Subject: Vertical take-off survey drone for our field crews

Hello,

We are a mapping and inspection company, and we build our own field equipment. Our crews work from fields and tracks without a runway. We need a fixed-wing drone that climbs and lands on four lift rotors and cruises on its wing with a pusher propeller: a quadplane of 2.5 m span. We plan 60 a year.

It carries a 1 kg camera payload that looks straight down through a clear opening for a 40 mm lens. Our payloads have M3 holes on a 20 mm grid and need 5 V at 0.7 A and a trigger line. We want 35 minutes of survey flight at 19 m/s, besides take-off and landing. Ready to fly without payload it should weigh 7.3 kg. In hover with the payload, each rotor should still have 1.4 times its share of thrust when the battery is down to a quarter. Each wing must bear 160 N of lift.

Crews fly on dry days up to 35 °C, from mown grass or a mat. The drone travels in a van, so no piece may be longer than 1.4 m, and taking it apart may involve at most ten fasteners. Batteries are changed without tools. Somebody standing beside it must be able to inhibit the drives and to isolate the battery by hand.

It has to work with our 433 MHz control link and 980 MHz video link. Both airborne units have SMA sockets.

Parts and labour should stay below €4,000 each. Crews break things, so damage should cost a part, not an airframe.

Our workshop has a lathe, a mill, filament and resin printers and a harness bench. We buy from sheet-metal, composites, moulding, casting and circuit-board firms, and from the usual model and drone suppliers.

Regards,
Head of field equipment

## Design

Places are given as x aft from the wing's leading edge, y outward from the centre and z up from the ground, in mm.

**1. Size the loads for the mass I expect**

The 7.3 kg goal calls for thin walls, but I do not size the drives on it. With printed skins, battery and about 0.4 kg of cables I estimate 8.8 kg, so 9.8 kg with payload: 96 N. The centre of gravity then lies near x 60, about a quarter of the mean chord. With rotors at x -245 and 465, the front pair carries (465 - 60)/710 = 57%. That is 27.4 N for each front rotor and 20.6 N for each rear one. The 160 N on each wing equals 320/96 = 3.3 g.

**2. Two booms that carry rotors and tail**

- A tail on the pod would need its own boom, and the rotors four arms as well. Two 20 x 18 carbon tubes at y ±356 do both jobs and leave the pod's end free for the pusher.
- At 42 N, a rear rotor bends its boom by 42 x 0.278 = 11.7 N m at the clamp's face. Over a section modulus of 270 mm³ that is 43 MPa in the plain tube.
- The tail is an inverted V that joins both booms, with two moving surfaces.

**3. Rotors as large as the wing allows**

- The 16 inch propellers clear the trailing edge by 18 mm in plan. An 18 inch one would reach 8 mm over it; a 14 inch one needs 1.14 times the ideal hover power.
- The chosen motor is rated for 42 N at 17.5 V, with a 51 A peak. Limited to 50 A it gives about 41 N, 1.50 times the front share. The rear controllers are limited to 40 A, about 33 N, or 1.60 times.
- Those unequal limits keep the peak at 2 x 50 + 2 x 40 + 55 + 3 = 238 A, within the pack's 240 A. Four at 50 A would draw 258 A.
- Front torque peaks at 50 x 0.0172 = 0.86 N m. Each motor leans 4° outward, which adds side thrust for yaw.

**4. Printed skins on carbon tubes**

- Moulded composite would be lighter. But moulds at an assumed €25,000 add over €400 to each of the first sixty, and every change costs a mould. The price aim decides for printing. A broken wing half, tail or hatch can then be built again singly and swapped.
- Wing skins are 0.7 mm ASA over 0.52 mm diamond ribs at 45°, which print without support. The tallest segment is 302 mm.
- Skins, pod and covers take about 3 l of plastic. PLA would soften in a hot closed van and, at 1.24 against 1.07 kg/l, weigh 0.5 kg more. ASA is about a third less stiff; the load test has to show that it is stiff enough.
- Bending goes through the tubes. At the centre line the joiner sees 160 N x 0.53 m = 85 N m; over 204 mm³ that is 417 MPa. The tube must therefore be bought with mostly lengthwise fibres and proof-loaded.
- At the kink, y 678, the spar steps down to 10 x 8. There 55 N x 0.235 m = 13 N m gives about 223 MPa.

**5. A wing that comes off with its boom**

- If the booms came off separately, every rotor's leads would have to part. So each boom stays on its wing, and one floating connector mates as the wing slides home.
- The main joiner alone places the wing fore and aft. Rear joiner, ties and connector have 1.6 mm of play, so they do not fight it.
- Two lock screws hold each wing. The tail adds two pinch bolts and two stop screws: eight fasteners in all.
- Two split clamps, 145 mm apart, hold each boom under a PETG saddle. Front thrust alone pulls on the rear clamp with 42 x 275/145 = 80 N.

**6. Battery ahead, payload between, power under the wing**

- The 22.2 V, 18 Ah pack holds 400 Wh. With an assumed lift-to-drag ratio of 10 and 50% drive efficiency, cruise takes 9.6 N x 19 m/s/0.5 = 365 W, or 213 Wh in 35 minutes. Three minutes of hover at an estimated 1.5 kW add 75 Wh.
- The pack's straps slide in slots for fine balance. Its plug lies on top, under a magnetic hatch.
- The payload tray has the M3 grid and a 44 mm eye over a 50 mm belly window.
- A second 5 V converter feeds payload and video, so that a payload fault leaves the flight controller supplied.

**7. Pusher and control surfaces**

- Cruise needs about 9.6 x 19/0.65 = 281 W at the shaft. At 7,000 rpm that is 0.38 N m, against 0.7 N m rated.
- The pusher's disc reaches 55 mm below the pads. Legs would add mass and drag, so for now the controller parks the blades level by an index sensor before landing.
- An aileron at full deflection at 19 m/s needs about 221 Pa x 0.0205 m² x 0.068 m x 0.4 = 0.12 N m. The servo is rated at 0.4 N m, and arm and horn are equally long.
- Surfaces turn on 3 mm carbon rods seated in the neighbouring segments.

**8. Heat and radio**

- I estimate 75 °C at a front motor's plate in a long hover at 35 °C. The motor clamps, pusher mount and avionics shelf are therefore ASA; PLA would soften there.
- Control and video antennas stand on opposite wings, 1.74 m apart. The compass lies in the left wing, away from the heavy supply leads.

**Making**

- Printed ASA, in a closed, heated printer: pod, hatch, wing and tail skins, control surfaces, covers and the warm parts.
- Printed PETG: saddles, boom clamps, tail feet, ties, spar plugs, floor, trays, horns.
- Laser-cut 6061 aluminium: motor, cooling, clamp and propeller plates, firewall. Flat outlines need no tooling.
- Bent stainless wire: tail pushrods. FR4 with heavy copper: power board.
- Bought: carbon tubes cut to length, motors, controllers, propellers, servos, battery, radios, connectors, screws and inserts.

**Leads**

- The lift controllers' leads run through a duct in each wing, out under the saddle and along the boom's top under tape. The tubes need no slots for them.
- Every servo and lift controller has a plug beside it.

**Assembly and service**

1. Glue the pod's segments on their pins, with the battery floor.
2. Build the power board and shelf on their tray; slide both trays in through the hatch.
3. Fit the pusher, joiner, ties and wing sockets.
4. Thread the wing segments on their spars, glue them, and fit servos, radios and stop buttons.
5. Slide the wings on and lock them; clamp on the booms with their lift units.
6. Slide on the tail; fit the propellers, then the battery.

Both trays come out again through the hatch.

**Check against the brief**

Five changes named below are not in the model that follows yet, and hold up its release: foamed skins, legs, wing tips and nose that are screwed on, a lower current limit for the pusher, and wing connectors rated above 90 A.

- Span 2.5 m: met, 2 x 1.249 = 2.498 m.
- Payload: opening (44 mm for the 40 mm lens), grid (20 mm) and trigger met; the supply gives 0.8 A for the 0.7 A needed.
- Mass 7.3 kg: missed, at an estimated 8.8 kg. Plain ASA skins are the price of printing. They, the pod and the covers must be foamed where the loads allow; printed samples have to show how much of the 1.5 kg, plus the mass of the legs named below, this saves, and what stiffness it costs.
- Thrust reserve 1.4: 1.50 in front and 1.60 behind by the motor's rating; to be tested at a quarter charge.
- 160 N on each wing: to be tested; the joiner is the critical piece.
- 35 minutes at 19 m/s: 288 of 400 Wh by estimate; to be tested.
- 35 °C: to be tested at the front motors. As the drone travels in a van that can stand closed in the sun, the whole airframe, with its PETG pieces, must be tested at that heat too.
- Longest piece 1.4 m: met. A wing half with its boom measures 1.22 x 1.21 m with the propellers turned across the boom, and 1.28 m from boom end to wing tip.
- Ten fasteners: met, eight.
- Battery without tools: met, with hatch, straps and plug.
- Stopping by hand: met. The arming button under the right wing and the battery plug lie between the rotor discs, so they are for rotors that stand still. With the rotors turning, a stop button under either outer wing, 0.32 m outside the discs, or the radio's stop switch must come first. The fingers press the button up against the thumb on top of the wing, so that the drone does not rock. A broken lead would go unnoticed, so the crew tries both buttons before each flight.
- Radio links: both units fit; range to be tested.
- Grass or mat: missed. The drone stands on narrow pads and can rock on to a wing tip. If the pusher's controller fails, a landing can break a blade. Wider-set legs, taller than the pads by over 55 mm plus the grass, must keep it upright and the disc clear; their mass and drag have to be worked out.
- Damage costs a part: missed in part. Wing halves, tail, hatch, propellers and motors come off singly, but the printed segments are glued, so a broken one costs its whole wing half, tail or pod. Wing tips and pod nose, which strike first, must be screwed on instead, with spars, hinge rods and battery floor no longer glued into them; how those joints carry their loads has to be worked out.
- €4,000: not costed. Printing, flat plates, stock tubes and repeated parts serve it. Before release the parts list must be priced and the hours of printing and assembly added up.
- 60 a year: not shown; the same hours have to be set against the workshop's printers and people.

The peak current leaves the pack only 2 A. A wing's 90 A peak equals its connector's rating, though hover draws far less. The controllers' limits can err by more than that leaves. So the pusher's 55 A must be lowered by the sum of their errors, and each wing needs a connector rated above 90 A.

design.py (build123d, millimetres) builds the pieces and their assembly, and ends with product, the parts list, where each made piece names the folder of its shop programs. Its other words: bodies: what moves as one, the first standing still; joins: how the copies of a body hold; joints: a tree, each at 0 in the pose drawn; holds_by: the pair that keeps a setting, or hand, or load; loops: pins that close a linkage; cables: drawn only; order: each copy with the way it comes from, and how far; show: about six seconds of the product at work; comes_out: pulls right out; carries: the load of its use; yearly: how many are made in a year; spec: the ratings, loads, sizes and flows of such a product; drives: what moves each axis; tools: tool points with their payload; balances: it walks, flies, swims or balances. Part 1 of 4:

FILE: design.py
"""Printed VTOL quadplane of 2.5 m span. x runs aft from the wing's leading edge, y to the right wing, z up from the ground."""

import math
from bisect import bisect
from functools import cache
from itertools import accumulate

from build123d import *


SIDES = (-1, 1)  # left, right
UP, DOWN, AFT, AHEAD = (0, 0, 1), (0, 0, -1), (1, 0, 0), (-1, 0, 0)
FOOTED = (Align.CENTER, Align.CENTER, Align.MIN)
HUNG = (Align.CENTER, Align.CENTER, Align.MAX)

# Printed walls and fits
SKIN = 0.7
END_RIB = 0.9  # three layers
EDGE = 1.1  # trailing edges and the coves' lips
RIB, RIB_PITCH, RIB_START = 0.52, 75, 12  # diamond lattice under the skins; it leans at 45 degrees, so a layer of it is two beads wide
SOLID_NOSE, SOLID_EDGE = 2, 8  # leading and trailing edges are filled
SLIP, RUN = 0.3, 0.4  # on a diameter: glued or pushed in; turning
M3_CLEAR, M4_CLEAR, M3_INSERT, M4_INSERT = 3.4, 4.5, 4, 5
M3_INSERT_L, M4_INSERT_L = 5, 8
TAPPING_PILOT, TAPPING_CLEAR = 1.8, 2.5

# Wing
WING_Z = 140  # chord line
ROOT_CHORD, TAPER = 271, 0.076
WING_FOIL = (0.12, 0.035)  # thickness and camber
ROOT_Y, BOOM_Y, BAND, KINK_Y = 86, 356, 45, 678
DROOP = 2.7  # of the outer wing
GLUE_LINE = 0.12  # at the kink, where the mid panel's end is printed in steps
OUTER_SPAN = 302
# Tip: span from the kink, leading edge, trailing edge, curl, thickness ratio
TIP = [(OUTER_SPAN, 0, ROOT_CHORD - TAPER * (KINK_Y + OUTER_SPAN), 0, 0.12), (460, 0, 184.5, 0, 0.12), (506, 0.5, 181, -1.5, 0.12), (534, 2, 178, -4, 0.12), (553, 7, 174, -7.5, 0.105), (566, 20, 169, -11, 0.07), (572, 52, 161, -13, 0.025)]
TIP_SOLID = 545  # the tip's hollow closes in a ridge here
AILERON_X, AILERON_Z, AILERON_LIP = 140, 6, 6  # hinge line; the cove's lip ends this far ahead of it
SURFACE_GAP = 1
HINGE_D, HINGE_END, HINGE_SEAT = 3, 15, 14  # carbon rod and its seat at each end
SPAR_X, SPAR_Z, SPAR_D, SPAR_BORE = 52, 147, 20, 18
REAR_X, REAR_Z, REAR_D, REAR_BORE, REAR_END = 150, 146.5, 10, 8, 530
OUTER_SPAR_Z, OUTER_SPAR_D, OUTER_SPAR_END, PLUG_L = 5, 10, 440, 80
PLUG_FLANGE, PLUG_KEY, PLUG_END = 3, (4, 1.8), KINK_Y - 1  # the spar plug's shoulder, and its key: wide, high
MAIN_SPAR_L = PLUG_END - PLUG_FLANGE - ROOT_Y
JOINER_L, REAR_JOINER_L, REAR_JOINER_IN, JOINER_PLAY = 660, 150, 46, 0.1  # each wing has a rear joiner of its own, which enters the pod so far
FLOAT = 1.6  # the main joiner alone places a wing fore and aft; rear joiner, ties and connector have this play
DUCT_X, DUCT_Z, DUCT = 115, 148, (36, 14)  # cable way through the wing
OUTER_DUCT = (118.5, 6, 13, 9)  # on to the bays: x, height, width, depth
# Windows in the lattice's ribs: x, height, half diagonal
WING_WINDOWS, NOSE_WINDOWS = [(4, 1, 13), (206, 3, 9)], [(4, 5, 36), (SPAR_X, OUTER_SPAR_Z, 24)]
OUTER_WINDOWS, TIP_WINDOWS = [*NOSE_WINDOWS, (120, 6, 24)], [*NOSE_WINDOWS, (131, 4, 8)]
AILERON_WINDOWS, TAIL_WINDOWS, RUDDERVATOR_WINDOWS = [(135, 6, 24), (169, 4.5, 3)], [(769, 0, 3), (806, 0, 3), (841, 0, 25)], [(855, 0, 17)]
TIP_VENT = (94, 5, 8)  # lets the tip breathe through the wing: x, height, diameter
LOCKS, LOCK_Y = [(32, 155), (197, 151)], 97  # wing lock screws: x and seat height
TIE_W, TIE_T, TIE_Z, TIE_END, TIE_SHOULDER = 13, 6, 145, 105, (17, 6)
CONNECTOR, CONNECTOR_CORNER, CONNECTOR_STOP, CONNECTOR_PINS = (34, 14, 15), 4, 3.5, 24  # wing root plug and socket: wide, deep, high; pitch of the power pins
FLANGE, FLANGE_HOLES, FLANGE_SEAT = (54, 9, 5.7), 45, 9.5  # the socket floats on two screws through its flange: long, high, thick; the flange's seat lies so deep in the stub
SHOULDER, SHOULDER_HEAD, SHOULDER_THREAD = (4, 6), (7, 3), 7  # M3 shoulder screw
BAY_X, BAY_W, BAY_NEAR, BAY_FAR, BAY_TOP = 84, 46, 32, 9, 11  # servo and radio bays under the outer wing
BAY_COVER, BAY_COVER_Y, BAY_SCREW_Y = (52, 70, 1.4), -3, 31.5
AILERON_SERVO = (76, 50, AILERON_Z)  # output axis at the top of the case
ANTENNA_X, ANTENNA_Y, ANTENNA_Z = 67, 192, 18
RADIO, RADIO_X, RADIO_Y = (38, 24, 9), 81, ANTENNA_Y + 12
COMPASS = (14, 14, 3)  # under the control receiver, far from the power leads
STOP_BUTTON, STOP_DEPTH = (14, 8.5), (8, 3)  # stop button: place on the radio bay's cover; depth of its body and tags
BAY_LEADS, BAY_LEAD_SLOT = [(AILERON_SERVO[1] + 6, 1.5), (ANTENNA_Y, 6), (RADIO_Y + BAY_COVER_Y + STOP_BUTTON[1], 7.5)], (12, 6)  # y and height; the slots pass a servo socket
AILERON_PLUG = (92, AILERON_SERVO[1] - 11)  # under the servo, next to the cover
SMA_D, SMA_L, SMA_MATED, SMA_NUT = 6.35, 15, 6, (7.9, 1.8)  # SMA bulkhead socket, 1/4-36: stud, the length that the antenna takes, panel nut

# Pod rows: x, half width, belly, crown, fullness above and below
POD = [(-447, 10, 60, 80, 2, 2), (-439, 24, 49, 94, 2.1, 2.2), (-408, 42, 37, 118, 2.2, 2.5), (-353, 59, 25, 142, 2.3, 2.7), (-283, 71, 16, 160, 2.3, 2.7), (-193, 78, 11, 172, 2.3, 2.7),
       (-93, 79, 10, 178, 2.4, 2.7), (7, 77, 10, 179, 2.7, 2.7), (107, 71, 14, 175, 2.7, 2.7), (187, 58, 39, 164, 2.6, 2.6), (247, 44, 71, 154, 2.3, 2.3), (293, 26, 97, 149, 2, 2)]
POD_WALL, POD_WAIST, ROOT_BLEND = 1.2, 0.48, 6
NOSE_X, TAIL_X = POD[0][0], POD[-1][0]
SEAMS = (-216, -3, 86, 171)
PIN_D, PIN_L, PIN_DROP, PIN_INSET = 3, 16, 14, 4.5  # seam pins
HATCH_LINE, HATCH_R = [(-425, 131), (-360, 99), (-128, 119), (-38, 192)], 110
DECK = 3.6  # rims of pod and hatch
HATCH_LAND = 0.9  # the hatch's ends are blunted
HATCH_OPENING = [(-380, 4), (-340, 44), (-290, 52), (-150, 59), (-124, 55), (-73, 4)]
HATCH_MOUTH = [*((x, y - 2) for x, y in HATCH_OPENING[:4]), (-114, 40), (-78, 4)]
HATCH_HOLLOW = [(-388, 4), (-312, 80), (-131, 80), (-55, 4)]  # it narrows toward its ends
MAGNETS, MAGNET_D, MAGNET_T, PEG, PEG_L = [(-290, 60), (-175, 66)], 8, 2, (-250, 63), 8
VENT_SPIKE, VENT_WING = [(-189, 0), (-133, 7), (-119, 0), (-133, -7)], [(-130, 11), (-114, 3), (-116, 30), (-110, 54), (-120, 55), (-129, 34)]
CROWN_SEAM = (0.8, 0.3)  # a fine line along the rear hatch's crown: wide, deep
BUTTON_X, BUTTON_Z, BUTTON_SEAT, BUTTON_PANEL, BUTTON_D, BUTTON_PITCH = 135, 100, 65, 3, 7, 0.75  # arming button under the right wing
COVER_W, COVER_Z, COVER_TILT, COVER_SCREWS, COVER_SCREW_SEAT = 76, 170.5, 4.4, (9, 166), 5
COVER_OPENING = (17, 158, 30)  # from, to, half width
SCOOP = [(58, 10, 11.5), (82, 15, 8.5), (101, 26, 6)]  # along the cover: place, width, floor
RAIL_Y, RAIL_T, FLOOR_Z, FLOOR_T = 42.5, 2.4, 36, 3
PADS, PAD_Y, PAD_D, PAD_H = (-150, SEAMS[3]), 30, 16, 8  # the rear pair lies behind the centre of mass even with the battery and the hatch out
PAD_FRAME_Z = 52  # top of a frame in the belly that ties the rear pads' seats together
OUTLET_X, OUTLET, OUTLET_PITCH, OUTLET_RIB = 222, (44, 9), 15, 7  # cooling air leaves under the tail, between two ribbed bars
CAMERA_X, CAMERA_Z, CAMERA, LENS_D, CAMERA_SEAT = -429, (POD[0][2] + POD[0][3]) / 2, 19, 14, 13.5
GPS_AT, GPS, GPS_SLOT_X = (85, -68, 164.5), (26, 26, 15), 110

# Inside the pod
BATTERY_X, BATTERY, STRAP_PITCH, STRAP, STRAP_SLOT = -225, (145, 68, 90), 80, (20, 1.2), (44, 3)
BATTERY_FLOOR, PAYLOAD_TRAY, POWER_TRAY = (-312, -136), (-124, 17), (18, 106)
POWER_SCREWS, TRAY_SCREW_Y, TRAY_SCREW_SEAT, TRAY_BOSS = (28, 72), 40, 26, (8, 6)  # undone from under the belly; the trays come out through the hatch
PAYLOAD_SCREW_X, TONGUE, TONGUE_Y = -117, (9, 10), 12  # the payload tray: two screws under the hatch, two tongues in the power tray
PAYLOAD_X, PAYLOAD_GRID, PAYLOAD_EYE, BELLY_WINDOW = -46, 20, 44, 50  # a camera looks down through tray and belly
PAYLOAD_SOCKET = (-152, -49)
BATTERY_PLUG_X, BATTERY_PLUG_PAD = -198, 2  # the battery's plug lies on its top, above the hatch's rim
BOARD_X, BOARD, BOARD_CORNER, BOARD_HOLES, BOARD_POST = 62, (70, 70, 2), 4, 60, 7
# Wire pads of the power board, from its middle
PADS_BATTERY, PADS_WING, PADS_PUSHER, PAD_SIGNAL = [(-18.5, 28.5), (-6.5, 28.5)], [(6, 28), (17, 28)], [(27, 7), (27, -7)], (-30, -10)
PAD_REGULATOR, VH_PITCH = (24, -17), 3.96  # JST VH header
PAD_PAYLOAD, PH_PITCH = (-30, 8.5), 2  # middle of a JST PH header, with a pair of pins each for camera, video transmitter and payload
THICK_WIRE_HOLE, WIRE_HOLE, THIN_WIRE_HOLE = 5.8, 4.4, 3.75  # for 6, 10 and 12 AWG
STANDOFF_L, SHELF_T, SHELF_WAIST, SHELF_END = 40, 2.5, 44, 98
CONTROLLER_X, CONTROLLER, CONTROLLER_HOLES, CONTROLLER_POST = 86, (42, 42, 14), 30.5, 4  # the usual 30.5 mm flight controller pattern, clear of the wing joiner
PUSHER_ESC_X, PUSHER_ESC, PUSHER_ESC_TIES = 72, (50, 28, 12), 40
TELEMETRY = (32, 24, 8)
REGULATOR = (17, 43, 10)
REGULATOR_X = BOARD_X + (REGULATOR[0] - BOARD[0]) / 2
CABLE_TIE, TIE_HEAD = (3.6, 1), (6, 6, 4)
BOARD_Z = FLOOR_Z + FLOOR_T + BOARD_POST
SHELF_Z = BOARD_Z + BOARD[2] + STANDOFF_L

# Connectors: length, width and height of each half, the depth that the plug enters, and the socket's wall
BATTERY_PLUG, SERVO_PLUG, PHASE_PLUG, ESC_PLUG = (34, 34, 17, 14, 1.5), (12, 10, 4, 7, 0.7), (18, 24, 12, 10, 1), (18, 20, 11, 10, 1)
LATCH, LATCH_ROOT, BARB, BARB_X = (6, 1.2), 12, 0.6, 4  # the motor plugs' latch: wide, thick; its root behind the plug's face; height and place of the barb that it hooks over

# Currents at their peak, in amperes
LIFT_AMPS, PUSHER_AMPS, SERVO_AMPS = (50, 40), 55, 6  # the front rotors carry more than the rear ones, and get the higher limit
AVIONICS_AMPS, PAYLOAD_AMPS, CAMERA_AMPS, VIDEO_AMPS = 0.7, 0.8, 0.15, 0.4
LIFT_KV, LIFT_TORQUE = 540, 0.0172  # rpm a volt; N m an ampere
LIFT_THRUST, WING_LIFT = 42, 160

# Booms and lift units
BOOM_Z, BOOM_D, BOOM_BORE, BOOM_END = 118, 20, 18, 932
ROTOR_X, CANT = (-245, 465), 4
CLAMP_H, CLAMP_GAP = 12.5, 0.5  # back and split face of each half, from the boom's axis
SADDLE_CLAMPS, SADDLE_CLAMP_L, SADDLE_BOLT_Y = (30, 175), 24, 15.5
CAP_H = 17.5  # back of the lower half, which a metal plate carries; its bolts take 0.5 N m
DOWEL_D, DOWEL_L, DOWEL_OUT = 4, 12, 6  # places and clocks the boom under the front clamp
SADDLE_WALL, SADDLE_WINDOWS = 2.4, [(6, 22), (66, 141), (184, 222)]
MOUNT_L, MOUNT_W, MOUNT_END_W, MOUNT_FLAT = 88, 52, 34, 36
MOUNT_BOLTS, MOUNT_WINDOW, PLATE_T = (72, 27), (32, 26), 2.28
PHASE_Y, PHASE_SLOT, PHASE_NOTCH = 18, (12, 4.5), (16, 24)  # way for the motor's three leads; the printed clamps keep them off the plates' edges
LIFT_ESC, LIFT_ESC_TIES = (46, 21, 12), 24
CORE_D, SUPPLY_D, SIGNAL_D = 1.2, 3.4, 2  # a core of a servo lead, a controller's 14 AWG lead, and its signal lead
TAPES, TAPE = (-150, -50, 280, 370), (19, 0.4, 0.03)  # the leads lie on the booms under wraps of adhesive tape: their places; wide, thick, glue
LEAD_DROP = 62  # so far from a motor its leads leave the boom's top for the controller under the mount
LEAD_COIL, LEAD_PITCH = 538, 82  # the tail servo's lead winds round the boom from here
MOTOR_PCD, MOTOR_FOOT, MOTOR_SHAFT, MOTOR_BEARING = 25, 4, 5, (11, 5)  # four M3 on 25; 685 bearings
LIFT_MOTOR = dict(bell=50, foot=45, stator=43, stack=14, top=25, seat=27)
PUSHER_MOTOR = dict(bell=45, foot=36, stator=38, stack=20, top=35, seat=48)
PROP_HUB, PROP_BORE, PROP_SCREWS, PROP_PLATE_D = (24, 8), 4, 12, 27
# Blade rows: radius, leading edge ahead of the axis, chord, thickness ratio, pitch angle
LIFT_BLADE = [(9, 7, 14, 0.42, 0), (24, 10, 22, 0.22, 16), (45, 14, 37, 0.11, 20), (72, 16, 44, 0.08, 16), (110, 15, 39, 0.08, 11), (150, 12, 30, 0.08, 8), (185, 9, 21, 0.08, 7), (203, 5, 12, 0.08, 6)]
PUSHER_BLADE = [(7, 5, 11, 0.6, 20), (28, 8, 19, 0.25, 38), (58, 13, 32, 0.12, 29), (90, 13, 32, 0.1, 20), (128, 9, 25, 0.09, 15), (160, 4, 16, 0.09, 12), (178, -2, 6, 0.12, 11)]
# Lift rotors: name, x, side, sense seen from above, blade angle at rest
ROTORS = [("front left", ROTOR_X[0], -1, -1, 56), ("front right", ROTOR_X[0], 1, 1, 56), ("rear left", ROTOR_X[1], -1, 1, 51), ("rear right", ROTOR_X[1], 1, -1, 46)]

# Pusher
PUSHER_Z, PUSHER_ANGLE = 123, 9
FIREWALL_D, FIREWALL_L, SPIGOT_D, SPIGOT_L, SPIGOT_BORE = 50, 10, 44, 18, 32
FIREWALL_PCD, PHASE_FLOOR, PHASE_WAY, PHASE_THROAT = 42, 18, (15, 7), 8  # screws of the metal firewall; the way of the motor's leads, which a throat opens to its rim
PUSHER_PHASE_Y = 15.5
GROMMET_WALL, GROMMET_FLANGE, GROMMET_L = 1, 1.5, 2  # keeps the leads off the firewall's edge
PLUG_PERCH, PLUG_PERCH_Y, PLUG_TIE_X = (56, 3), 13, 15  # a tongue on the mount carries the motor's plug: its end, from the motor, and thickness; its face above the axis; the tie, behind the plug's face
KEY_W, SIDE_SCREW_X, SIDE_SCREW_SEAT = 18, 284, 26
PUSHER_HUB, PUSHER_SHAFT, SPINNER = (20, 12), 6, (14, 23)
DRIVE_PINS, DRIVE_PIN = 13, (2.5, 5)  # two pins in the bell drive the hub and clock the blades to the motor's index

# Tail: sizes along a panel run from the boom's axis
TAIL_ANGLE, TAIL_FOIL = 42, (0.105, 0)
TAIL_EDGE_X, FOOT_LEAD, TOP_LEAD = 916, 718, 797
FOOT_TOP, PANEL_TOP, BEND_START, BEND_R = 46, 296, 316, 60
SLEEVE_D, SLEEVE = 25, (701, 927)
EAR, EAR_DROP, SLIT = (12, 10), 17.5, (34, 2)  # pinch clamp under the sleeve's front end: long, wide; its bolt below the boom's axis
TAIL_STOP_X, TAIL_STOP_SEAT = 800, 15.5  # a screw enters the boom here and places the tail
TAIL_HINGE_X, TAIL_LIP = 858, 4.5
TAIL_SPAR_X, TAIL_SPAR_D, TAIL_SPAR_BORE, TAIL_SPAR_SEAT, TOP_SPAR_L = 828, 6, 4, 18, 140
FLAT_HALF = BOOM_Y - BEND_START * math.cos(math.radians(TAIL_ANGLE)) - BEND_R * math.sin(math.radians(TAIL_ANGLE))
TAIL_TOP_Z = BOOM_Z + BEND_START * math.sin(math.radians(TAIL_ANGLE)) + BEND_R * (1 - math.cos(math.radians(TAIL_ANGLE)))

# Servos and linkages
SERVO, SERVO_AXIS, SERVO_LUGS, SERVO_LUG_T = (30, 10, 27), 7, 36, 2
ARM, ARM_T, ARM_RISE = 18, 2, 3.5  # arm and horn are equally long, so surface and servo turn alike
EYE_RISE = ARM_RISE + ARM_T / 2
HORN_FOOT, HORN_SHOULDER, EYE_D = (6, 16), 13, 2.1  # the horn's foot, from and to behind the hinge; height of its rear edge
ROD_D, ROD_R, ROD_THREAD, Z_LEG, Z_TAIL = 2, 3, 16, 2.5, 8  # M2 wire; the straight of its Z bend, and the end beyond
CLEVIS_D, CLEVIS_GAP, CLEVIS_THROAT, CLEVIS_L, CLEVIS_THREAD = 5, 2.3, 9, 21, 9  # sizes from the pin; the rod enters by the last
LINK_NUT, CLEVIS_NECK = (4, 1.6), 1.4
MINI_SERVO, MINI_LUG_DROP = (29, 13, 28), 9  # stands through the tail foot, its arm pointing up the panel
TAIL_SERVO = (762, 32.5, ARM + ROD_R + Z_LEG / 2 - EYE_RISE)
TAIL_PLUG_X, TAIL_PLUG_FLOOR = 727, -6.5  # its plug lies in an open channel under the foot
WHIP_L, STEM_L, LOBE_R = 150, 88, 78


# Sections and lofted bodies

def chord_at(y):
    return ROOT_CHORD - TAPER * y


def heights(chord, x, foil):
    """Lower and upper surface of a NACA four-digit section, x behind its leading edge."""
    u, (thick, camber) = x / chord, foil
    half = 5 * thick * chord * (0.2969 * u ** 0.5 - 0.126 * u - 0.3516 * u ** 2 + 0.2843 * u ** 3 - 0.1036 * u ** 4) + EDGE / 2 * u
    mean = camber * chord * (1 - ((u - 0.4) / (0.4 if u < 0.4 else 0.6)) ** 2)
    return mean - half, mean + half


def curve(points):
    return Edge.make_spline(points, parameters=list(range(len(points))))


def section(y, lead, chord, foil, z=0, cove=None):
    """A wing section across y. With cove = (hinge, lip) it ends in the hollow that a control surface turns in."""
    end = cove[0] - cove[1] - lead if cove else chord
    xs = [end * (k / 9) ** 2 for k in range(10)]
    lower, upper = ([Vector(lead + x, y, z + heights(chord, x, foil)[k]) for x in xs] for k in (0, 1))
    edges = [curve(upper[::-1] + lower[1:])]
    if not cove:
        return Face(Wire([*edges, Edge.make_line(lower[-1], upper[-1])]))
    low, high = lower[-1] + (0, 0, EDGE), upper[-1] - (0, 0, EDGE)
    deepest = Vector(cove[0] - math.hypot(cove[1], (high.Z - low.Z) / 2), y, (high.Z + low.Z) / 2)
    return Face(Wire([*edges, Edge.make_line(lower[-1], low), Edge.make_three_point_arc(low, deepest, high), Edge.make_line(high, upper[-1])]))


def strip(y, lead, chord, foil, start, end, z=0, wall=0, round_nose=False):
    """The part of a section from x = start to end, inside a wall; with round_nose it is a control surface."""
    xs = [(math.sqrt(start - lead) + (math.sqrt(end - lead) - math.sqrt(start - lead)) * k / 6) ** 2 for k in range(7)]
    sides = []
    for k, inward in ((0, 1), (1, -1)):
        slopes = [(heights(chord, x, foil)[k] - heights(chord, x - 0.1, foil)[k]) / 0.1 for x in xs]
        sides.append([Vector(lead + x, y, z + heights(chord, x, foil)[k] + inward * wall * math.hypot(1, s)) for x, s in zip(xs, slopes)])
    lower, upper = sides
    nose = Vector(start - (upper[0].Z - lower[0].Z) / 2, y, (upper[0].Z + lower[0].Z) / 2)
    front = Edge.make_three_point_arc(upper[0], nose, lower[0]) if round_nose else Edge.make_line(upper[0], lower[0])
    return Face(Wire([curve(upper[::-1]), front, curve(lower), Edge.make_line(lower[-1], upper[-1])]))


def wing_section(y):
    return section(y, 0, chord_at(y), WING_FOIL, WING_Z)


def wing_room(y):
    return strip(y, 0, chord_at(y), WING_FOIL, SOLID_NOSE, chord_at(y) - SOLID_EDGE, WING_Z, SKIN)


def tail_station(s):
    """Place along the panel, leading edge, chord and section of the tail."""
    lead = FOOT_LEAD + (TOP_LEAD - FOOT_LEAD) * (s - FOOT_TOP) / (PANEL_TOP - FOOT_TOP)
    return s, lead, TAIL_EDGE_X - lead, TAIL_FOIL


def outer_station(s):
    return s, 0, chord_at(KINK_Y + s), WING_FOIL


def across(y, x=0, z=0, way=1):
    """A plane across the span whose normal points along it."""
    return Plane((x, y, z), x_dir=(1, 0, 0), z_dir=(0, way, 0))


def along(x, y=0, z=0, way=1):
    """A plane across the fuselage whose normal points aft."""
    return Plane((x, y, z), x_dir=(0, 1, 0), z_dir=(way, 0, 0))


def cells(rooms, z, windows, sleeves, blocks=None, duct=False):
    """The hollow of a printed panel: the loft through rooms, less diamond ribs, blocks and the spars' sleeves (x, z, bore, end), which a web ties to both skins.
    Windows in the ribs (x, height, half diagonal) clear the sleeves and join the cells, so that all open at the panel's end; odd corners stay filled."""
    box, slant = Compound(rooms).bounding_box(), math.sqrt(2)
    with BuildPart() as rib:
        with BuildSketch(Plane.XZ):
            with Locations((box.center().X * slant, z)):
                Rectangle((box.size.X + 6) * slant, 60)
            for x, height, size in [*windows, *((x, level - z, 0.9 * bore + 8) for x, level, bore, _ in sleeves)]:
                with Locations((x * slant, z + height)):
                    RegularPolygon(size, 4, mode=Mode.SUBTRACT)
            if duct:
                with Locations((DUCT_X * slant, DUCT_Z - 1)):
                    SlotOverall(DUCT[0] * slant, DUCT[1], mode=Mode.SUBTRACT)
        extrude(amount=RIB / 2, both=True)
    with BuildPart() as ribs:
        for lean in SIDES:
            near, far = sorted((lean * box.min.X, lean * box.max.X))
            steps = range(math.ceil((-far - RIB_START) / RIB_PITCH), math.floor((box.size.Y - near - RIB_START) / RIB_PITCH) + 1)
            with Locations(*[Pos(0, box.min.Y + RIB_START + k * RIB_PITCH) * Rot(0, 0, 45 * lean) for k in steps]):
                add(rib.part)
        for x, height, bore, end in sleeves:
            with BuildSketch(across(box.min.Y - 5, x, height)):
                Circle((bore + SLIP) / 2 + SKIN)
                Rectangle(SKIN, 50)
            extrude(amount=end - box.min.Y + 5)
        if blocks:
            add(blocks)
    with BuildPart() as room:
        loft(rooms, ruled=len(rooms) == 2)
        add(ribs.part, mode=Mode.SUBTRACT)
    return [cell for cell in room.solids() if cell.vertices().sort_by(Axis.Y)[-1].Y - cell.vertices().sort_by(Axis.Y)[0].Y > 1.2 * RIB_PITCH]


def gabled_block(x, width, start, end, z):
    """A block from skin to skin; toward the bed it slopes out to both skins from a ridge at height z."""
    with BuildPart() as block:
        with BuildSketch(Plane.YZ.offset(x)):
            Polygon((start - 15, z - 15), (end, z - 15), (end, z + 15), (start - 15, z + 15), (start, z), align=None)
        extrude(amount=width / 2, both=True)
    return block.part


def teardrop(d, way, stretch=0):
    """Section of a bore that is printed lying; its roof, toward way along x, slopes at 45 degrees. Stretched, it is a slot along x."""
    r = d / 2
    with BuildSketch() as bore:
        with BuildLine():
            wall = CenterArc((way * stretch / 2, 0), r, 135 - 90 * way, 270)
            ridge = [(way * (r + stretch / 2), way * side * r * math.tan(math.pi / 8)) for side in SIDES]
            Polyline(wall @ 1, *ridge, wall @ 0)
        make_face()
        if stretch:
            SlotCenterToCenter(stretch, d)
    return bore.sketch


def connector_outline(play=0):
    with BuildSketch() as outline:
        Rectangle(CONNECTOR[0] + play, CONNECTOR[2] + play)
        chamfer(outline.vertices(), CONNECTOR_CORNER + 0.3 * play)
    return outline.sketch


def flange_outline(play=0):
    with BuildSketch() as outline:
        Rectangle(FLANGE[0] + play, FLANGE[1] + play)
        chamfer(outline.vertices(), FLANGE[1] / 4 + 0.3 * play)
    return outline.sketch


def even(rows, count):
    """Rows at even steps, on curves that pass through the given ones and never overshoot them."""
    steps = [math.hypot(b[0] - a[0], max(abs(v - u) for u, v in zip(a[1:4], b[1:4]))) for a, b in zip(rows, rows[1:])]
    rates = [[(v - u) / h for u, v in zip(a, b)] for a, b, h in zip(rows, rows[1:], steps)]
    slopes = [rates[0], *([2 * p * q / (p + q) if p * q > 0 else 0 for p, q in zip(a, b)] for a, b in zip(rates, rates[1:])), rates[-1]]
    out = []
    for i in range(count):
        s, k = i * sum(steps) / (count - 1), 0
        while k < len(steps) - 1 and s > steps[k]:
            s, k = s - steps[k], k + 1
        t, h = s / steps[k], steps[k]
        out.append([(1 + 2 * t) * (1 - t) ** 2 * a + t * (1 - t) ** 2 * h * p + t * t * (3 - 2 * t) * b + t * t * (t - 1) * h * q for a, b, p, q in zip(rows[k], rows[k + 1], slopes[k], slopes[k + 1])])
    return out


@cache
def pod_rows(wall=0):
    """The pod's rows; with wall, those of its room."""
    rows = even(POD, 40)
    if not wall:
        return rows
    slope = lambda a, b, i: (b[i] - a[i]) / (b[0] - a[0])
    return [(r[0], *(r[i] + way * wall * math.hypot(1, slope(a, b, i)) for i, way in ((1, -1), (2, 1), (3, -1))), *r[4:]) for a, r, b in zip(rows, rows[1:], [*rows[2:], rows[-1]])]


def pod_section(x, half, belly, crown, above, below):
    """Two superellipses that meet at the waist."""
    waist, edges = belly + (crown - belly) * POD_WAIST, []
    for high, power in ((crown - waist, above), (belly - waist, below)):
        turns = [k * math.pi / 400 for k in range(401)]
        fine = [Vector(x, half * math.copysign(abs(math.cos(t)) ** (2 / power), math.cos(t)), waist + high * round(math.sin(t), 9) ** (2 / power)) for t in turns]
        run = [0, *accumulate((b - a).length for a, b in zip(fine, fine[1:]))]
        spots = [(bisect(run, s := run[-1] * k / 12) - 1, s) for k in range(1, 12)]
        points = [fine[0], *(fine[i] + (fine[i + 1] - fine[i]) * ((s - run[i]) / (run[i + 1] - run[i])) for i, s in spots), fine[-1]]
        ways = [Vector(0, 0, way * high).normalized() * (run[-1] / 12) for way in (1, -1)]
        edges.append(Edge.make_spline(points, ways, parameters=list(range(13)), scale=False))
    return Wire(edges)


@cache
def pod_body(wall=0):
    return Solid.make_loft([pod_section(*row) for row in pod_rows(wall)])


def seam_pin(x):
    """y and z of the right-hand pin at a seam."""
    rows = pod_rows()
    k = bisect([r[0] for r in rows], x)
    _, half, belly, crown, _, _ = (a + (b - a) * (x - rows[k - 1][0]) / (rows[k][0] - rows[k - 1][0]) for a, b in zip(rows[k - 1], rows[k]))
    return half - PIN_INSET - 1, belly + (crown - belly) * POD_WAIST - PIN_DROP


def on_deck(x, y=0):
    """The plane of the hatch's rim at x, its normal pointing out of the pod."""
    (x0, z0), (x1, z1) = next(pair for pair in zip(HATCH_LINE, HATCH_LINE[1:]) if x < pair[1][0])
    return Plane((x, y, z0 + (z1 - z0) * (x - x0) / (x1 - x0)), x_dir=(x1 - x0, 0, z1 - z0), z_dir=(z0 - z1, 0, x1 - x0))


def both_sides(points):
    return [*points, *((x, -y) for x, y in points[::-1])]


@cache
def above_deck(lift=0):
    with BuildPart() as block:
        with BuildSketch(Plane.XZ) as side:
            Polygon(*((x, z + lift) for x, z in HATCH_LINE), (HATCH_LINE[-1][0], 220), (HATCH_LINE[0][0], 220), align=None)
            fillet(side.vertices().sort_by(Axis.Y)[:2], HATCH_R)
        extrude(amount=100, both=True)
    return block.part


COVER_AT = Pos(SEAMS[1], 0, COVER_Z) * Rot(0, COVER_TILT, 0)
COVER_L = SEAMS[3] - SEAMS[1]
MAGNET_AT = [on_deck(x, side * y).location for x, y in MAGNETS for side in SIDES]
PEG_AT = [on_deck(PEG[0], side * PEG[1]).location for side in SIDES]
TRAY_SCREW_AT = [Pos(x, side * TRAY_SCREW_Y, 0) for x in POWER_SCREWS for side in SIDES]
PAYLOAD_SCREW_AT = [Pos(PAYLOAD_SCREW_X, side * TRAY_SCREW_Y, 0) for side in SIDES]
PIN_AT = [along(x, side * seam_pin(x)[0], seam_pin(x)[1]).location for x in SEAMS for side in SIDES]
SOCKET_SEATS = [across(side * (ROOT_Y - FLANGE_SEAT), DUCT_X, DUCT_Z, side) for side in SIDES]
SOCKET_SCREW_AT = [seat.location * Pos(k * FLANGE_HOLES / 2, 0, 0) for seat in SOCKET_SEATS for k in SIDES]
KINK_AT = {side: Pos(0, side * KINK_Y, WING_Z) * Rot(-side * DROOP, 0, 0) for side in SIDES}
OUTER_AT = {side: KINK_AT[side] * Pos(0, side * GLUE_LINE, 0) for side in SIDES}
TAIL_AT = {side: Pos(0, side * BOOM_Y, BOOM_Z) * Rot(-side * TAIL_ANGLE, 0, 0) for side in SIDES}


# Pod

@cache
def pod_room():
    with BuildPart() as room:
        add(pod_body(POD_WALL))
        with BuildSketch(Plane.XZ.shift_origin((0, 0, PUSHER_Z))):  # closes toward the pusher's seat at 45 degrees
            seat = TAIL_X - SPIGOT_L - 4
            Polygon((CAMERA_X, 0), (seat + 12, 0), (seat + 12, 10), (seat - 108, 130), (CAMERA_X, 130), align=None)
        revolve(axis=Axis((0, 0, PUSHER_Z), (1, 0, 0)), mode=Mode.INTERSECT)
        for across_it in ((0, 0, 1), (0, 1, 0)):  # and toward the camera
            with BuildSketch(Plane((CAMERA_X, 0, CAMERA_Z), x_dir=(1, 0, 0), z_dir=across_it)):
                Polygon(*both_sides([(2, CAMERA / 2 - 2), (122, CAMERA / 2 + 118), (TAIL_X - CAMERA_X, CAMERA / 2 + 118)])[::-1], align=None)
            extrude(amount=130, both=True, mode=Mode.INTERSECT)
        add(above_deck(-DECK), mode=Mode.SUBTRACT)
        front, rear = ((x, COVER_Z - (x - SEAMS[1]) * math.tan(math.radians(COVER_TILT))) for x in SEAMS[1::2])
        with BuildSketch(Plane.XZ):  # ledge under the avionics cover
            Polygon((front[0], front[1] - DECK), (rear[0], rear[1] - DECK), (rear[0], 200), (front[0], 200), align=None)
        extrude(amount=ROOT_Y, both=True, mode=Mode.SUBTRACT)
        with BuildSketch(Plane.XZ):  # bosses for its inserts
            for (x, z), way in ((front, 1), (rear, -1)):
                Polygon(*[(x, z), (x, z - 9), (x + way * 14, z - 9), (x + way * 22, z)][::way], align=None)
        extrude(amount=6, both=True, mode=Mode.SUBTRACT)
        with Locations(*[(-90, side * RAIL_Y, 0) for side in SIDES]):
            Box(600, RAIL_T, FLOOR_Z, align=FOOTED, mode=Mode.SUBTRACT)
        for x in (PAYLOAD_SCREW_X, *POWER_SCREWS):  # the rails swell round the trays' screws
            with BuildSketch():
                inner, outer = TRAY_SCREW_Y - 5, TRAY_SCREW_Y + 5
                Polygon((x - 12.5, RAIL_Y), (x - 5, inner), (x + 5, inner), (x + 12.5, RAIL_Y), (x + 10, outer), (x - 10, outer), align=None)
                mirror(about=Plane.XZ)
            extrude(amount=FLOOR_Z, mode=Mode.SUBTRACT)
        with BuildSketch(Plane.XZ):  # frame over the rear pads
            x = PADS[1]
            Polygon((x - PAD_FRAME_Z - 2, 0), (x + 4, 0), (x + 4, PAD_FRAME_Z), (x - 2, PAD_FRAME_Z), align=None)
        extrude(amount=ROOT_Y, both=True, mode=Mode.SUBTRACT)
        for x in SEAMS:  # bosses for the seam pins
            y, z = seam_pin(x)
            with BuildSketch(Plane.XY.offset(z)):
                Polygon((x - 11, y - 3.5), (x + 11, y - 3.5), (x + 31, y + 16.5), (x - 31, y + 16.5), align=None)
                mirror(about=Plane.XZ)
            extrude(amount=4, both=True, mode=Mode.SUBTRACT)
        with BuildSketch(Plane.XY.offset(BUTTON_Z)):  # and for the arming button
            with Locations((BUTTON_X, BUTTON_SEAT - BUTTON_PANEL)):
                Trapezoid(38, 10, 45, rotation=180, align=(Align.CENTER, Align.MAX))
        extrude(amount=10, both=True, mode=Mode.SUBTRACT)
    return room.part


@cache
def pod():
    """The whole pod with its wing stubs, before it is divided for the printer."""
    with BuildPart() as shell:
        add(pod_body())
        for side in SIDES:
            loft([section(side * y, 0, chord_at(y), WING_FOIL, WING_Z) for y in (20, ROOT_Y)], ruled=True)
            fillet([edge for edge in shell.edges(Select.LAST) if edge.length > ROOT_CHORD and abs((edge @ 0).Y) < ROOT_Y - 1], ROOT_BLEND)
        with BuildSketch(*[Plane.XZ.offset(side * PAD_Y) for side in SIDES]):  # seats for the landing pads
            for x in PADS:
                Polygon((x - 9, PAD_H), (x + 9, PAD_H), (x + 24, PAD_H + 60), (x - 69, PAD_H + 60), align=None)
        extrude(amount=PAD_D / 2 + 1, both=True)
        add(pod_room(), mode=Mode.SUBTRACT)
        add(above_deck(), mode=Mode.SUBTRACT)
        with BuildSketch(Plane.XY.offset(HATCH_LINE[1][1] - 5)):
            Polygon(*both_sides(HATCH_OPENING)[::-1], align=None)
        extrude(amount=75, mode=Mode.SUBTRACT)
        with Locations(*PIN_AT):
            Cylinder((PIN_D + SLIP) / 2, PIN_L + 2, mode=Mode.SUBTRACT)
        with Locations(*MAGNET_AT):
            Cylinder((MAGNET_D + SLIP) / 2, 2 * MAGNET_T, mode=Mode.SUBTRACT)
        with Locations(*[at * Pos(0, 0, TRAY_SCREW_SEAT) for at in TRAY_SCREW_AT]):
            Cylinder(M3_CLEAR / 2, FLOOR_Z, mode=Mode.SUBTRACT)
            Cylinder(3.2, TRAY_SCREW_SEAT, align=HUNG, mode=Mode.SUBTRACT)
        with Locations(*[(x, 0, TIE_Z) for x, _ in LOCKS]):
            Box(TIE_W + SLIP, 2 * TIE_END, TIE_T + SLIP, mode=Mode.SUBTRACT)
            with Locations((0, ROOT_Y, 0)):
                Box(TIE_SHOULDER[0] + SLIP, 2 * TIE_SHOULDER[1], TIE_T + SLIP, mode=Mode.SUBTRACT)
    return shell.part


def pod_length(start, end):
    with BuildPart() as length:
        add(pod())
        with Locations(((start + end) / 2, 0, WING_Z)):
            Box(end - start, 400, 400, mode=Mode.INTERSECT)
    return length.part


def cover_seat():
    """The recess of the avionics cover, the opening under it and the holes for its inserts."""
    start, end, half = COVER_OPENING
    with BuildPart() as seat:
        with Locations((COVER_L / 2, 0, 0)):
            Box(COVER_L + 20, COVER_W + 2 * SLIP, 30, align=FOOTED)
        with BuildSketch():
            Polygon(*both_sides([(start, 4), (start + half - 4, half), (end - half + 4, half), (end, 4)])[::-1], align=None)
        extrude(amount=-12)
        with Locations(*[(x, 0, 0) for x in COVER_SCREWS]):
            Cylinder(M3_INSERT / 2, M3_INSERT_L + 1.5, align=HUNG)
    return COVER_AT * seat.part


def gps_seat():
    with BuildPart() as seat:
        with BuildSketch(Plane.XZ.offset(-GPS_AT[1])):
            with Locations(GPS_AT[::2]):
                Trapezoid(GPS[0] + 1 + 2 * GPS[2], GPS[2], 45, rotation=180, align=(Align.CENTER, Align.MAX))
        extrude(amount=(GPS[1] + 1) / 2, both=True)
    return seat.part


def make_pod_nose():
    with BuildPart() as nose:
        add(pod_length(NOSE_X - 1, SEAMS[0]))
        with BuildSketch(along(CAMERA_X - CAMERA / 2, 0, CAMERA_Z)) as pocket:  # for a 19 mm camera
            Rectangle(CAMERA + SLIP, CAMERA + SLIP)
        extrude(amount=CAMERA, mode=Mode.SUBTRACT)
        extrude(pocket.sketch, amount=-5, taper=44, mode=Mode.SUBTRACT)
        with Locations(along(NOSE_X, 0, CAMERA_Z)):
            Cylinder(LENS_D / 2 + SLIP, 30, mode=Mode.SUBTRACT)
        with Locations(*[across(side * CAMERA_SEAT, CAMERA_X, CAMERA_Z, side) for side in SIDES]):
            Cylinder(1.2, 10, mode=Mode.SUBTRACT)
            Cylinder(2.4, 30, align=FOOTED, mode=Mode.SUBTRACT)
        with Locations(*PEG_AT):
            Cylinder((PIN_D + RUN) / 2, PEG_L + 3, mode=Mode.SUBTRACT)
    return nose.part


def make_pod_front():
    with BuildPart() as front:
        add(pod_length(*SEAMS[:2]))
        with Locations(*[at * Pos(0, 0, FLOOR_Z) for at in PAYLOAD_SCREW_AT]):
            Cylinder(M3_INSERT / 2, M3_INSERT_L + 1.5, align=HUNG, mode=Mode.SUBTRACT)
        with BuildSketch(Plane.XY.shift_origin((PAYLOAD_X, 0, 0))):  # window for the payload; its rear end is gabled for the printer
            Circle(BELLY_WINDOW / 2)
            corner = BELLY_WINDOW / math.sqrt(8)
            Polygon(*both_sides([(corner, corner), (2 * corner - 4, 4)])[::-1], align=None)
        extrude(amount=FLOOR_Z, mode=Mode.SUBTRACT)
    return front.part


def make_pod_centre():
    with BuildPart() as centre:
        add(pod_length(*SEAMS[1:3]))
        add(cover_seat(), mode=Mode.SUBTRACT)
        add(gps_seat(), mode=Mode.SUBTRACT)
        extrude(across(0, SPAR_X, SPAR_Z) * teardrop(SPAR_BORE + SLIP - JOINER_PLAY, -1), amount=ROOT_Y, both=True, mode=Mode.SUBTRACT)
    return centre.part


def make_pod_rear():
    with BuildPart() as rear:
        add(pod_length(*SEAMS[2:]))
        add(cover_seat(), mode=Mode.SUBTRACT)
        add(gps_seat(), mode=Mode.SUBTRACT)
        extrude(across(0, REAR_X, REAR_Z) * teardrop(REAR_BORE + SLIP - JOINER_PLAY, 1, FLOAT), amount=ROOT_Y, both=True, mode=Mode.SUBTRACT)
        extrude(across(0, DUCT_X, DUCT_Z) * connector_outline(FLOAT), amount=ROOT_Y, both=True, mode=Mode.SUBTRACT)  # a wing socket comes out through here end first, on its leads
        for seat in SOCKET_SEATS:  # and goes back on to this seat, which takes the push of mating
            extrude(seat * flange_outline(FLOAT), amount=FLANGE_SEAT, mode=Mode.SUBTRACT)
        with Locations(*SOCKET_SCREW_AT):
            Cylinder(M3_INSERT / 2, SHOULDER_THREAD + 1, align=HUNG, mode=Mode.SUBTRACT)
        with BuildSketch(Plane.XY.offset(DUCT_Z)):  # slot for the satellite receiver's lead
            with Locations((GPS_SLOT_X, GPS_AT[1] + 2)):
                SlotOverall(9, 6, rotation=90)
        extrude(amount=25, mode=Mode.SUBTRACT)
        with Locations(across(BUTTON_SEAT, BUTTON_X, BUTTON_Z)):
            Cylinder((BUTTON_D + SLIP) / 2, 4 * BUTTON_PANEL, mode=Mode.SUBTRACT)
            Cylinder(8, 10, align=FOOTED, mode=Mode.SUBTRACT)
    return rear.part


def make_pod_tail():
    with BuildPart() as tail:
        add(pod_length(SEAMS[3], TAIL_X + 1))
        with Locations(along(TAIL_X, 0, PUSHER_Z)):
            Cylinder((SPIGOT_D + SLIP) / 2, 2 * SPIGOT_L + 10, mode=Mode.SUBTRACT)
        with Locations((TAIL_X, 0, PUSHER_Z)):  # notch for the pusher mount's key
            Box(2 * SPIGOT_L, KEY_W + SLIP, 40, align=FOOTED, mode=Mode.SUBTRACT)
        with Locations(*[across(side * SIDE_SCREW_SEAT, SIDE_SCREW_X, PUSHER_Z, side) for side in SIDES]):
            Cylinder(M3_CLEAR / 2, 12, mode=Mode.SUBTRACT)
            Cylinder(3.2, 12, align=FOOTED, mode=Mode.SUBTRACT)
        with BuildSketch(Plane.XY.offset(30)):
            with Locations((OUTLET_X, 0)), GridLocations(0, OUTLET_PITCH, 1, 3):
                SlotOverall(*OUTLET)
        extrude(amount=60, mode=Mode.SUBTRACT)
        keel = [(x, z) for x, _, z, _, _, _ in pod_rows() if abs(x - OUTLET_X) < OUTLET[0]]
        with BuildSketch(*[Plane.XZ.offset(side * OUTLET_PITCH / 2) for side in SIDES]):  # a rib behind each bar
            Polygon(*((x, z + 2 * POD_WALL / 3) for x, z in keel), *((x, z + OUTLET_RIB) for x, z in keel[-2:0:-1]), align=None)
        extrude(amount=RAIL_T / 2, both=True)
    return tail.part


@cache
def hatch():
    with BuildPart() as room:
        with BuildSketch(Plane.XY.offset(HATCH_LINE[1][1] - 5)):
            Polygon(*both_sides(HATCH_HOLLOW)[::-1], align=None)
        extrude(amount=90)
        add(pod_body(POD_WALL), mode=Mode.INTERSECT)
        add(above_deck(DECK), mode=Mode.INTERSECT)
    with BuildPart() as shell:
        add(pod_body())
        add(above_deck(), mode=Mode.INTERSECT)
        add(room.part, mode=Mode.SUBTRACT)
        with BuildSketch(Plane.XY.offset(HATCH_LINE[1][1] - 5)):
            Polygon(*both_sides(HATCH_MOUTH)[::-1], align=None)
        opening = extrude(amount=90, mode=Mode.PRIVATE)
        add(opening - above_deck(DECK + 1), mode=Mode.SUBTRACT)
        for x, _ in (HATCH_MOUTH[0], HATCH_MOUTH[-1]):
            land = on_deck(x).offset(HATCH_LAND)
            sheet = land * Face.make_rect(240, 200)
            extrude((sheet - pod_body()).faces(), amount=2 * HATCH_LAND, dir=-land.z_dir, mode=Mode.SUBTRACT)
        with Locations(*MAGNET_AT):
            Cylinder((MAGNET_D + SLIP) / 2, 2 * MAGNET_T, mode=Mode.SUBTRACT)
    return shell.part


def make_hatch_front():
    with BuildPart() as half:
        add(hatch())
        split(bisect_by=along(SEAMS[0]), keep=Keep.BOTTOM)
        with Locations(*PEG_AT):
            Cylinder((PIN_D + SLIP) / 2, PEG_L, mode=Mode.SUBTRACT)
    return half.part


def make_hatch_rear():
    with BuildPart() as half:
        add(hatch())
        split(bisect_by=along(SEAMS[0]), keep=Keep.TOP)
        with BuildSketch(Plane.XY.offset(WING_Z + 5)):  # cooling vent
            Polygon(*VENT_WING, align=None)
            mirror(about=Plane.XZ)
            Polygon(*VENT_SPIKE[::-1], align=None)
        extrude(amount=40, mode=Mode.SUBTRACT)
        with BuildSketch(Plane.XZ):
            with BuildLine():
                crown = Spline([(x, z - CROWN_SEAM[1]) for x, _, _, z, _, _ in pod_rows() if SEAMS[0] - 40 < x < SEAMS[1]])
                Polyline(crown @ 1, ((crown @ 1).X, 200), ((crown @ 0).X, 200), crown @ 0)
            make_face()
        extrude(amount=CROWN_SEAM[0] / 2, both=True, mode=Mode.SUBTRACT)
    return half.part


def make_avionics_cover():
    with BuildPart() as cover:
        add(COVER_AT.inverse() * (pod_body() & Solid.make_box(COVER_L - 2 * SLIP, COVER_W, 60, Plane((SEAMS[1] + SLIP, -COVER_W / 2, WING_Z)))))
        split(bisect_by=Plane.XY)
        for x, width, floor in SCOOP:  # flush air scoop
            with BuildSketch(along(x, 0, floor)):
                Rectangle(width, 15, align=(Align.CENTER, Align.MIN))
        loft(ruled=True, mode=Mode.SUBTRACT)
        x, width, floor = SCOOP[-1]
        with BuildSketch(Plane.XZ):  # its throat leads down into the pod
            Polygon((x - 6, 0), (x + floor + 4, 0), (x, floor + 4), (x - 6, floor + 4), align=None)
        extrude(amount=width / 2 - 2, both=True, mode=Mode.SUBTRACT)
        with Locations(*[(x, 0, COVER_SCREW_SEAT) for x in COVER_SCREWS]):
            Cylinder(M3_CLEAR / 2, 20, mode=Mode.SUBTRACT)
            Cylinder(3.2, 20, align=FOOTED, mode=Mode.SUBTRACT)
    return cover.part


def make_wing_tie():
    """Runs through the pod until its shoulder seats in the right stub; a lock screw of each wing enters its ends."""
    with BuildPart() as tie:
        Box(TIE_W, 2 * TIE_END, TIE_T)
        chamfer(tie.edges().filter_by(Axis.Z), 2)
        with Locations((0, ROOT_Y - TIE_SHOULDER[1], 0)):
            Box(TIE_SHOULDER[0], TIE_SHOULDER[1] - 0.5, TIE_T, align=(Align.CENTER, Align.MIN, Align.CENTER))
        with GridLocations(0, 2 * LOCK_Y, 1, 2):
            Hole(M3_INSERT / 2)
    return tie.part


def make_battery_floor():
    start, end = BATTERY_FLOOR
    x, y = PAYLOAD_SOCKET
    with BuildPart() as floor:
        with BuildSketch():
            with Locations(((start + end) / 2, 0)):
                RectangleRounded(end - start, 2 * RAIL_Y + RAIL_T, 4)
            with Locations((BATTERY_X, 0)):
                with GridLocations(STRAP_PITCH, BATTERY[1] + STRAP_SLOT[1], 2, 2):  # the straps can slide, to set the balance
                    SlotOverall(*STRAP_SLOT, mode=Mode.SUBTRACT)
                with GridLocations(52, 26, 3, 2):
                    RectangleRounded(42, 18, 5, mode=Mode.SUBTRACT)
            with Locations((x + SERVO_PLUG[0] / 2, y + 2)):  # ear for the payload's socket
                RectangleRounded(SERVO_PLUG[0] + 6, SERVO_PLUG[1] + 8, 2)
        extrude(amount=FLOOR_T)
    return floor.part


def tray(start, end):
    """A plate that lies on the rails."""
    with BuildPart() as plate:
        with BuildSketch():
            with Locations(((start + end) / 2, 0)):
                RectangleRounded(end - start, 2 * RAIL_Y + RAIL_T + 1, 4)
        extrude(amount=FLOOR_T)
    return plate.part


def make_payload_tray():
    """The payload is screwed to it on the bench; both go in through the hatch before the battery."""
    with BuildPart() as payload:
        add(tray(*PAYLOAD_TRAY))
        with BuildSketch() as tongues:
            with Locations((PAYLOAD_TRAY[1], 0)), GridLocations(0, 2 * TONGUE_Y, 1, 2):
                Rectangle(*TONGUE, align=(Align.MIN, Align.CENTER))
            chamfer(tongues.vertices().group_by(Axis.X)[-1], 2)
        extrude(amount=FLOOR_T)
        with Locations(*PAYLOAD_SCREW_AT):
            Hole(M3_CLEAR / 2)
        with Locations((PAYLOAD_X, 0, 0)):
            with GridLocations(PAYLOAD_GRID, PAYLOAD_GRID, 6, 4):
                Hole(M3_CLEAR / 2)
            Hole(PAYLOAD_EYE / 2)
    return payload.part


def make_power_tray():
    with BuildPart() as power:
        add(tray(*POWER_TRAY))
        with Locations(*TRAY_SCREW_AT):
            Cylinder(TRAY_BOSS[0] / 2, TRAY_BOSS[1], align=FOOTED)
            Hole(M3_INSERT / 2)
        with Locations((POWER_TRAY[0], 0, 0)), GridLocations(0, 2 * TONGUE_Y, 1, 2):  # pockets for the payload tray's tongues
            Box(TONGUE[0] + 3, TONGUE[1] + 6, TRAY_BOSS[1], align=(Align.MIN, Align.CENTER, Align.MIN))
            Box(TONGUE[0], TONGUE[1] + 2 * SLIP, FLOOR_T + 0.25, align=(Align.MIN, Align.CENTER, Align.MIN), mode=Mode.SUBTRACT)
        with BuildSketch():
            with Locations((BOARD_X, 0)):
                RectangleRounded(BOARD_HOLES - 12, BOARD_HOLES - 12, 8)
        extrude(amount=FLOOR_T, mode=Mode.SUBTRACT)
        with Locations((BOARD_X, 0, 0)), GridLocations(BOARD_HOLES, BOARD_HOLES, 2, 2):
            Cylinder(4.5, FLOOR_T + BOARD_POST, align=FOOTED)
            with Locations((0, 0, FLOOR_T + BOARD_POST)):
                Hole(M3_INSERT / 2, M3_INSERT_L + 1.5)
    return power.part

def make_avionics_shelf():
    with BuildPart() as shelf:
        with BuildSketch():
            with Locations(((SHELF_END - BOARD[0] / 2) / 2, 0)):
                RectangleRounded(SHELF_END + BOARD[0] / 2, SHELF_WAIST, 4)
            with GridLocations(BOARD_HOLES, 0, 2, 1):
                SlotOverall(BOARD[1], 10, rotation=90)
            with GridLocations(BOARD_HOLES, BOARD_HOLES, 2, 2):
                Circle(M3_CLEAR / 2, mode=Mode.SUBTRACT)
            with Locations((PUSHER_ESC_X, 0)), GridLocations(PUSHER_ESC_TIES, PUSHER_ESC[1] + CABLE_TIE[1], 2, 2):
                Rectangle(CABLE_TIE[0] + 1, 2.5, mode=Mode.SUBTRACT)
            with Locations((CONTROLLER_X - BOARD_X, 0)):
                Circle(10, mode=Mode.SUBTRACT)
        extrude(amount=SHELF_T)
        with Locations((CONTROLLER_X - BOARD_X, 0, 0)), GridLocations(CONTROLLER_HOLES, CONTROLLER_HOLES, 2, 2):
            Cylinder(4.5, SHELF_T + CONTROLLER_POST, align=FOOTED)
            Hole(M3_INSERT / 2)
    return shelf.part


def make_power_board():
    with BuildPart() as board:
        with BuildSketch():
            RectangleRounded(*BOARD[:2], BOARD_CORNER)
            with GridLocations(BOARD_HOLES, BOARD_HOLES, 2, 2):
                Circle(1.6, mode=Mode.SUBTRACT)
            with Locations(*PADS_BATTERY):
                Circle(THICK_WIRE_HOLE / 2, mode=Mode.SUBTRACT)
            with Locations(*both_sides(PADS_WING)):
                Circle(WIRE_HOLE / 2, mode=Mode.SUBTRACT)
            with Locations(*PADS_PUSHER):
                Circle(THIN_WIRE_HOLE / 2, mode=Mode.SUBTRACT)
        extrude(amount=BOARD[2])
    return board.part


def make_firewall():
    """The pusher is screwed to this plate, which spreads its heat and load. Its motor face lies on z = 0; +y is the top of the pod."""
    with BuildPart() as plate:
        with BuildSketch():
            Circle(FIREWALL_D / 2)
            Circle(5, mode=Mode.SUBTRACT)
            for circle in (MOTOR_PCD, FIREWALL_PCD):
                with PolarLocations(circle / 2, 4, 45):
                    Circle(M3_CLEAR / 2, mode=Mode.SUBTRACT)
            with Locations((0, -PUSHER_PHASE_Y)):
                SlotOverall(*PHASE_WAY, mode=Mode.SUBTRACT)
                Rectangle(PHASE_THROAT, FIREWALL_D / 2, align=(Align.CENTER, Align.MAX), mode=Mode.SUBTRACT)
        extrude(amount=PLATE_T)
    return plate.part


def make_pusher_mount():
    """It stands on the firewall, the spigot above; +y is the top of the pod."""
    with BuildPart() as mount:
        with BuildSketch(Plane.XZ):
            shoulder, top = FIREWALL_L, FIREWALL_L + SPIGOT_L
            Polygon((SPIGOT_BORE / 2, PLATE_T), (FIREWALL_D / 2, PLATE_T), (FIREWALL_D / 2, shoulder), (SPIGOT_D / 2, shoulder), (SPIGOT_D / 2, top - 1), (SPIGOT_D / 2 - 1, top), (SPIGOT_BORE / 2, top), align=None)
        revolve(axis=Axis.Z)
        with BuildSketch(Plane.XY.offset(FIREWALL_L)):  # key
            Circle(FIREWALL_D / 2)
            Circle(SPIGOT_D / 2 - 2, mode=Mode.SUBTRACT)
            Rectangle(KEY_W, FIREWALL_D, align=(Align.CENTER, Align.MIN), mode=Mode.INTERSECT)
        extrude(amount=SPIGOT_L - 1)
        with Locations((0, 0, PLATE_T)), PolarLocations(FIREWALL_PCD / 2, 4, 45):
            Cylinder(M3_INSERT / 2, M3_INSERT_L + 1.25, align=FOOTED, mode=Mode.SUBTRACT)
        with BuildSketch(Plane((0, -PUSHER_PHASE_Y, PLATE_T))):  # recess for the grommet's flange, with a sloping roof
            SlotOverall(*(size + 2 * GROMMET_FLANGE + SLIP for size in PHASE_WAY))
        recess = extrude(amount=GROMMET_WALL, mode=Mode.SUBTRACT)
        extrude(recess.faces().sort_by(Axis.Z)[-1], amount=3, taper=44, mode=Mode.SUBTRACT)
        with BuildSketch():  # way of the motor's leads
            Rectangle(PHASE_WAY[0], PHASE_FLOOR, align=(Align.CENTER, Align.MAX))
        extrude(amount=FIREWALL_L + SPIGOT_L, mode=Mode.SUBTRACT)
        with Locations((0, PLUG_PERCH_Y, PLATE_T)):  # tongue for its plug, which still passes the bore beside it
            Box(PHASE_PLUG[1], PLUG_PERCH[1], PLUG_PERCH[0] - PLATE_T, align=(Align.CENTER, Align.MIN, Align.MIN))
        with Locations(along(0, 0, FIREWALL_L + TAIL_X - SIDE_SCREW_X)):
            Cylinder(M3_INSERT / 2, FIREWALL_D, mode=Mode.SUBTRACT)
    return mount.part


# Wing: the right half is modelled, the left one mirrored

def mirrored(part):
    with BuildPart() as other:
        add(part.mirror(Plane.XZ), clean=False)
    return other.part


@cache
def make_root_panel_right():
    end = BOOM_Y - BAND / 2
    with BuildPart() as blocks:
        with BuildSketch(Plane.XY.offset(WING_Z - 15)):
            for x, width in [(x, TIE_W + 5.5) for x, _ in LOCKS] + [(DUCT_X, CONNECTOR[0] + 4)]:
                with Locations((x, ROOT_Y)):
                    Rectangle(width, 2 * (TIE_END - ROOT_Y + 3 if x != DUCT_X else CONNECTOR[1] + CONNECTOR_STOP))
        extrude(amount=50)
    with BuildPart() as panel:
        loft([wing_section(ROOT_Y), wing_section(end)], ruled=True)
        sleeves = [(SPAR_X, SPAR_Z, SPAR_D, end + 5), (REAR_X, REAR_Z, REAR_D, end + 5)]
        add(cells([wing_room(ROOT_Y + END_RIB), wing_room(end + 2)], WING_Z, WING_WINDOWS, sleeves, blocks.part, duct=True), mode=Mode.SUBTRACT)
        for x, z, d, _ in sleeves:
            with Locations(across(ROOT_Y, x, z)):
                Cylinder((d + SLIP) / 2, 2 * end, mode=Mode.SUBTRACT)
        pocket = [(0, SLIP), (CONNECTOR[1], SLIP), (CONNECTOR[1] + CONNECTOR_STOP - 1, -CONNECTOR_STOP), (CONNECTOR[1] + CONNECTOR_STOP + 0.5, -CONNECTOR_STOP)]
        loft([across(ROOT_Y + depth, DUCT_X, DUCT_Z) * connector_outline(play) for depth, play in pocket], ruled=True, mode=Mode.SUBTRACT)
        for x, seat in LOCKS:
            with Locations((x, ROOT_Y, TIE_Z)):
                Box(TIE_W + FLOAT, 2 * (TIE_END - ROOT_Y + 1), TIE_T + SLIP, mode=Mode.SUBTRACT)
            for width, depth in ((M3_CLEAR, TIE_Z - seat), (6.4, 12)):
                with BuildSketch(Plane((x, LOCK_Y, seat))):
                    SlotCenterToCenter(FLOAT - SLIP, width)
                extrude(amount=depth, mode=Mode.SUBTRACT)
    return panel.part


@cache
def make_saddle_right():
    """The grey band: it sits on both spars and carries the boom's clamps."""
    start, end = BOOM_Y - BAND / 2, BOOM_Y + BAND / 2
    keel, front, rear = BOOM_Z + CLAMP_H, SADDLE_CLAMPS[0] - SADDLE_CLAMP_L / 2, SADDLE_CLAMPS[1] + SADDLE_CLAMP_L / 2
    with BuildPart() as saddle:
        loft([wing_section(start), wing_section(end)], ruled=True)
        with BuildSketch(Plane.XZ.offset(-start)):  # flat keel
            Polygon((front - 8, WING_Z - 2), (front, keel), (rear, keel), (rear + 14, WING_Z + 2), align=None)
        extrude(amount=-BAND)
        for a, b in SADDLE_WINDOWS:
            extrude(strip(start, 0, chord_at(end), WING_FOIL, a, b, WING_Z, SADDLE_WALL), amount=BAND, dir=(0, 1, 0), mode=Mode.SUBTRACT)
        for x, z, d in ((SPAR_X, SPAR_Z, SPAR_D), (REAR_X, REAR_Z, REAR_D)):
            with Locations(across(BOOM_Y, x, z)):
                Cylinder((d + SLIP) / 2, 2 * BAND, mode=Mode.SUBTRACT)
        with BuildSketch(Plane.XY.offset(keel)):  # the leads and their plugs come out here, and go down beside the boom
            with Locations((DUCT_X, BOOM_Y)):
                Polygon((-19, -20), (19, -20), (19, 0), (4, 15), (-4, 15), (-19, 0), align=None)
        extrude(amount=12, mode=Mode.SUBTRACT)
        with Locations(*[(x, BOOM_Y + side * SADDLE_BOLT_Y, keel) for x in SADDLE_CLAMPS for side in SIDES]):
            Cylinder(M4_INSERT / 2, M4_INSERT_L + 2, align=FOOTED, mode=Mode.SUBTRACT)
        with Locations((SADDLE_CLAMPS[0], BOOM_Y, keel)):
            Cylinder((DOWEL_D + SLIP) / 2, DOWEL_L - DOWEL_OUT, align=FOOTED, mode=Mode.SUBTRACT)
    return saddle.part
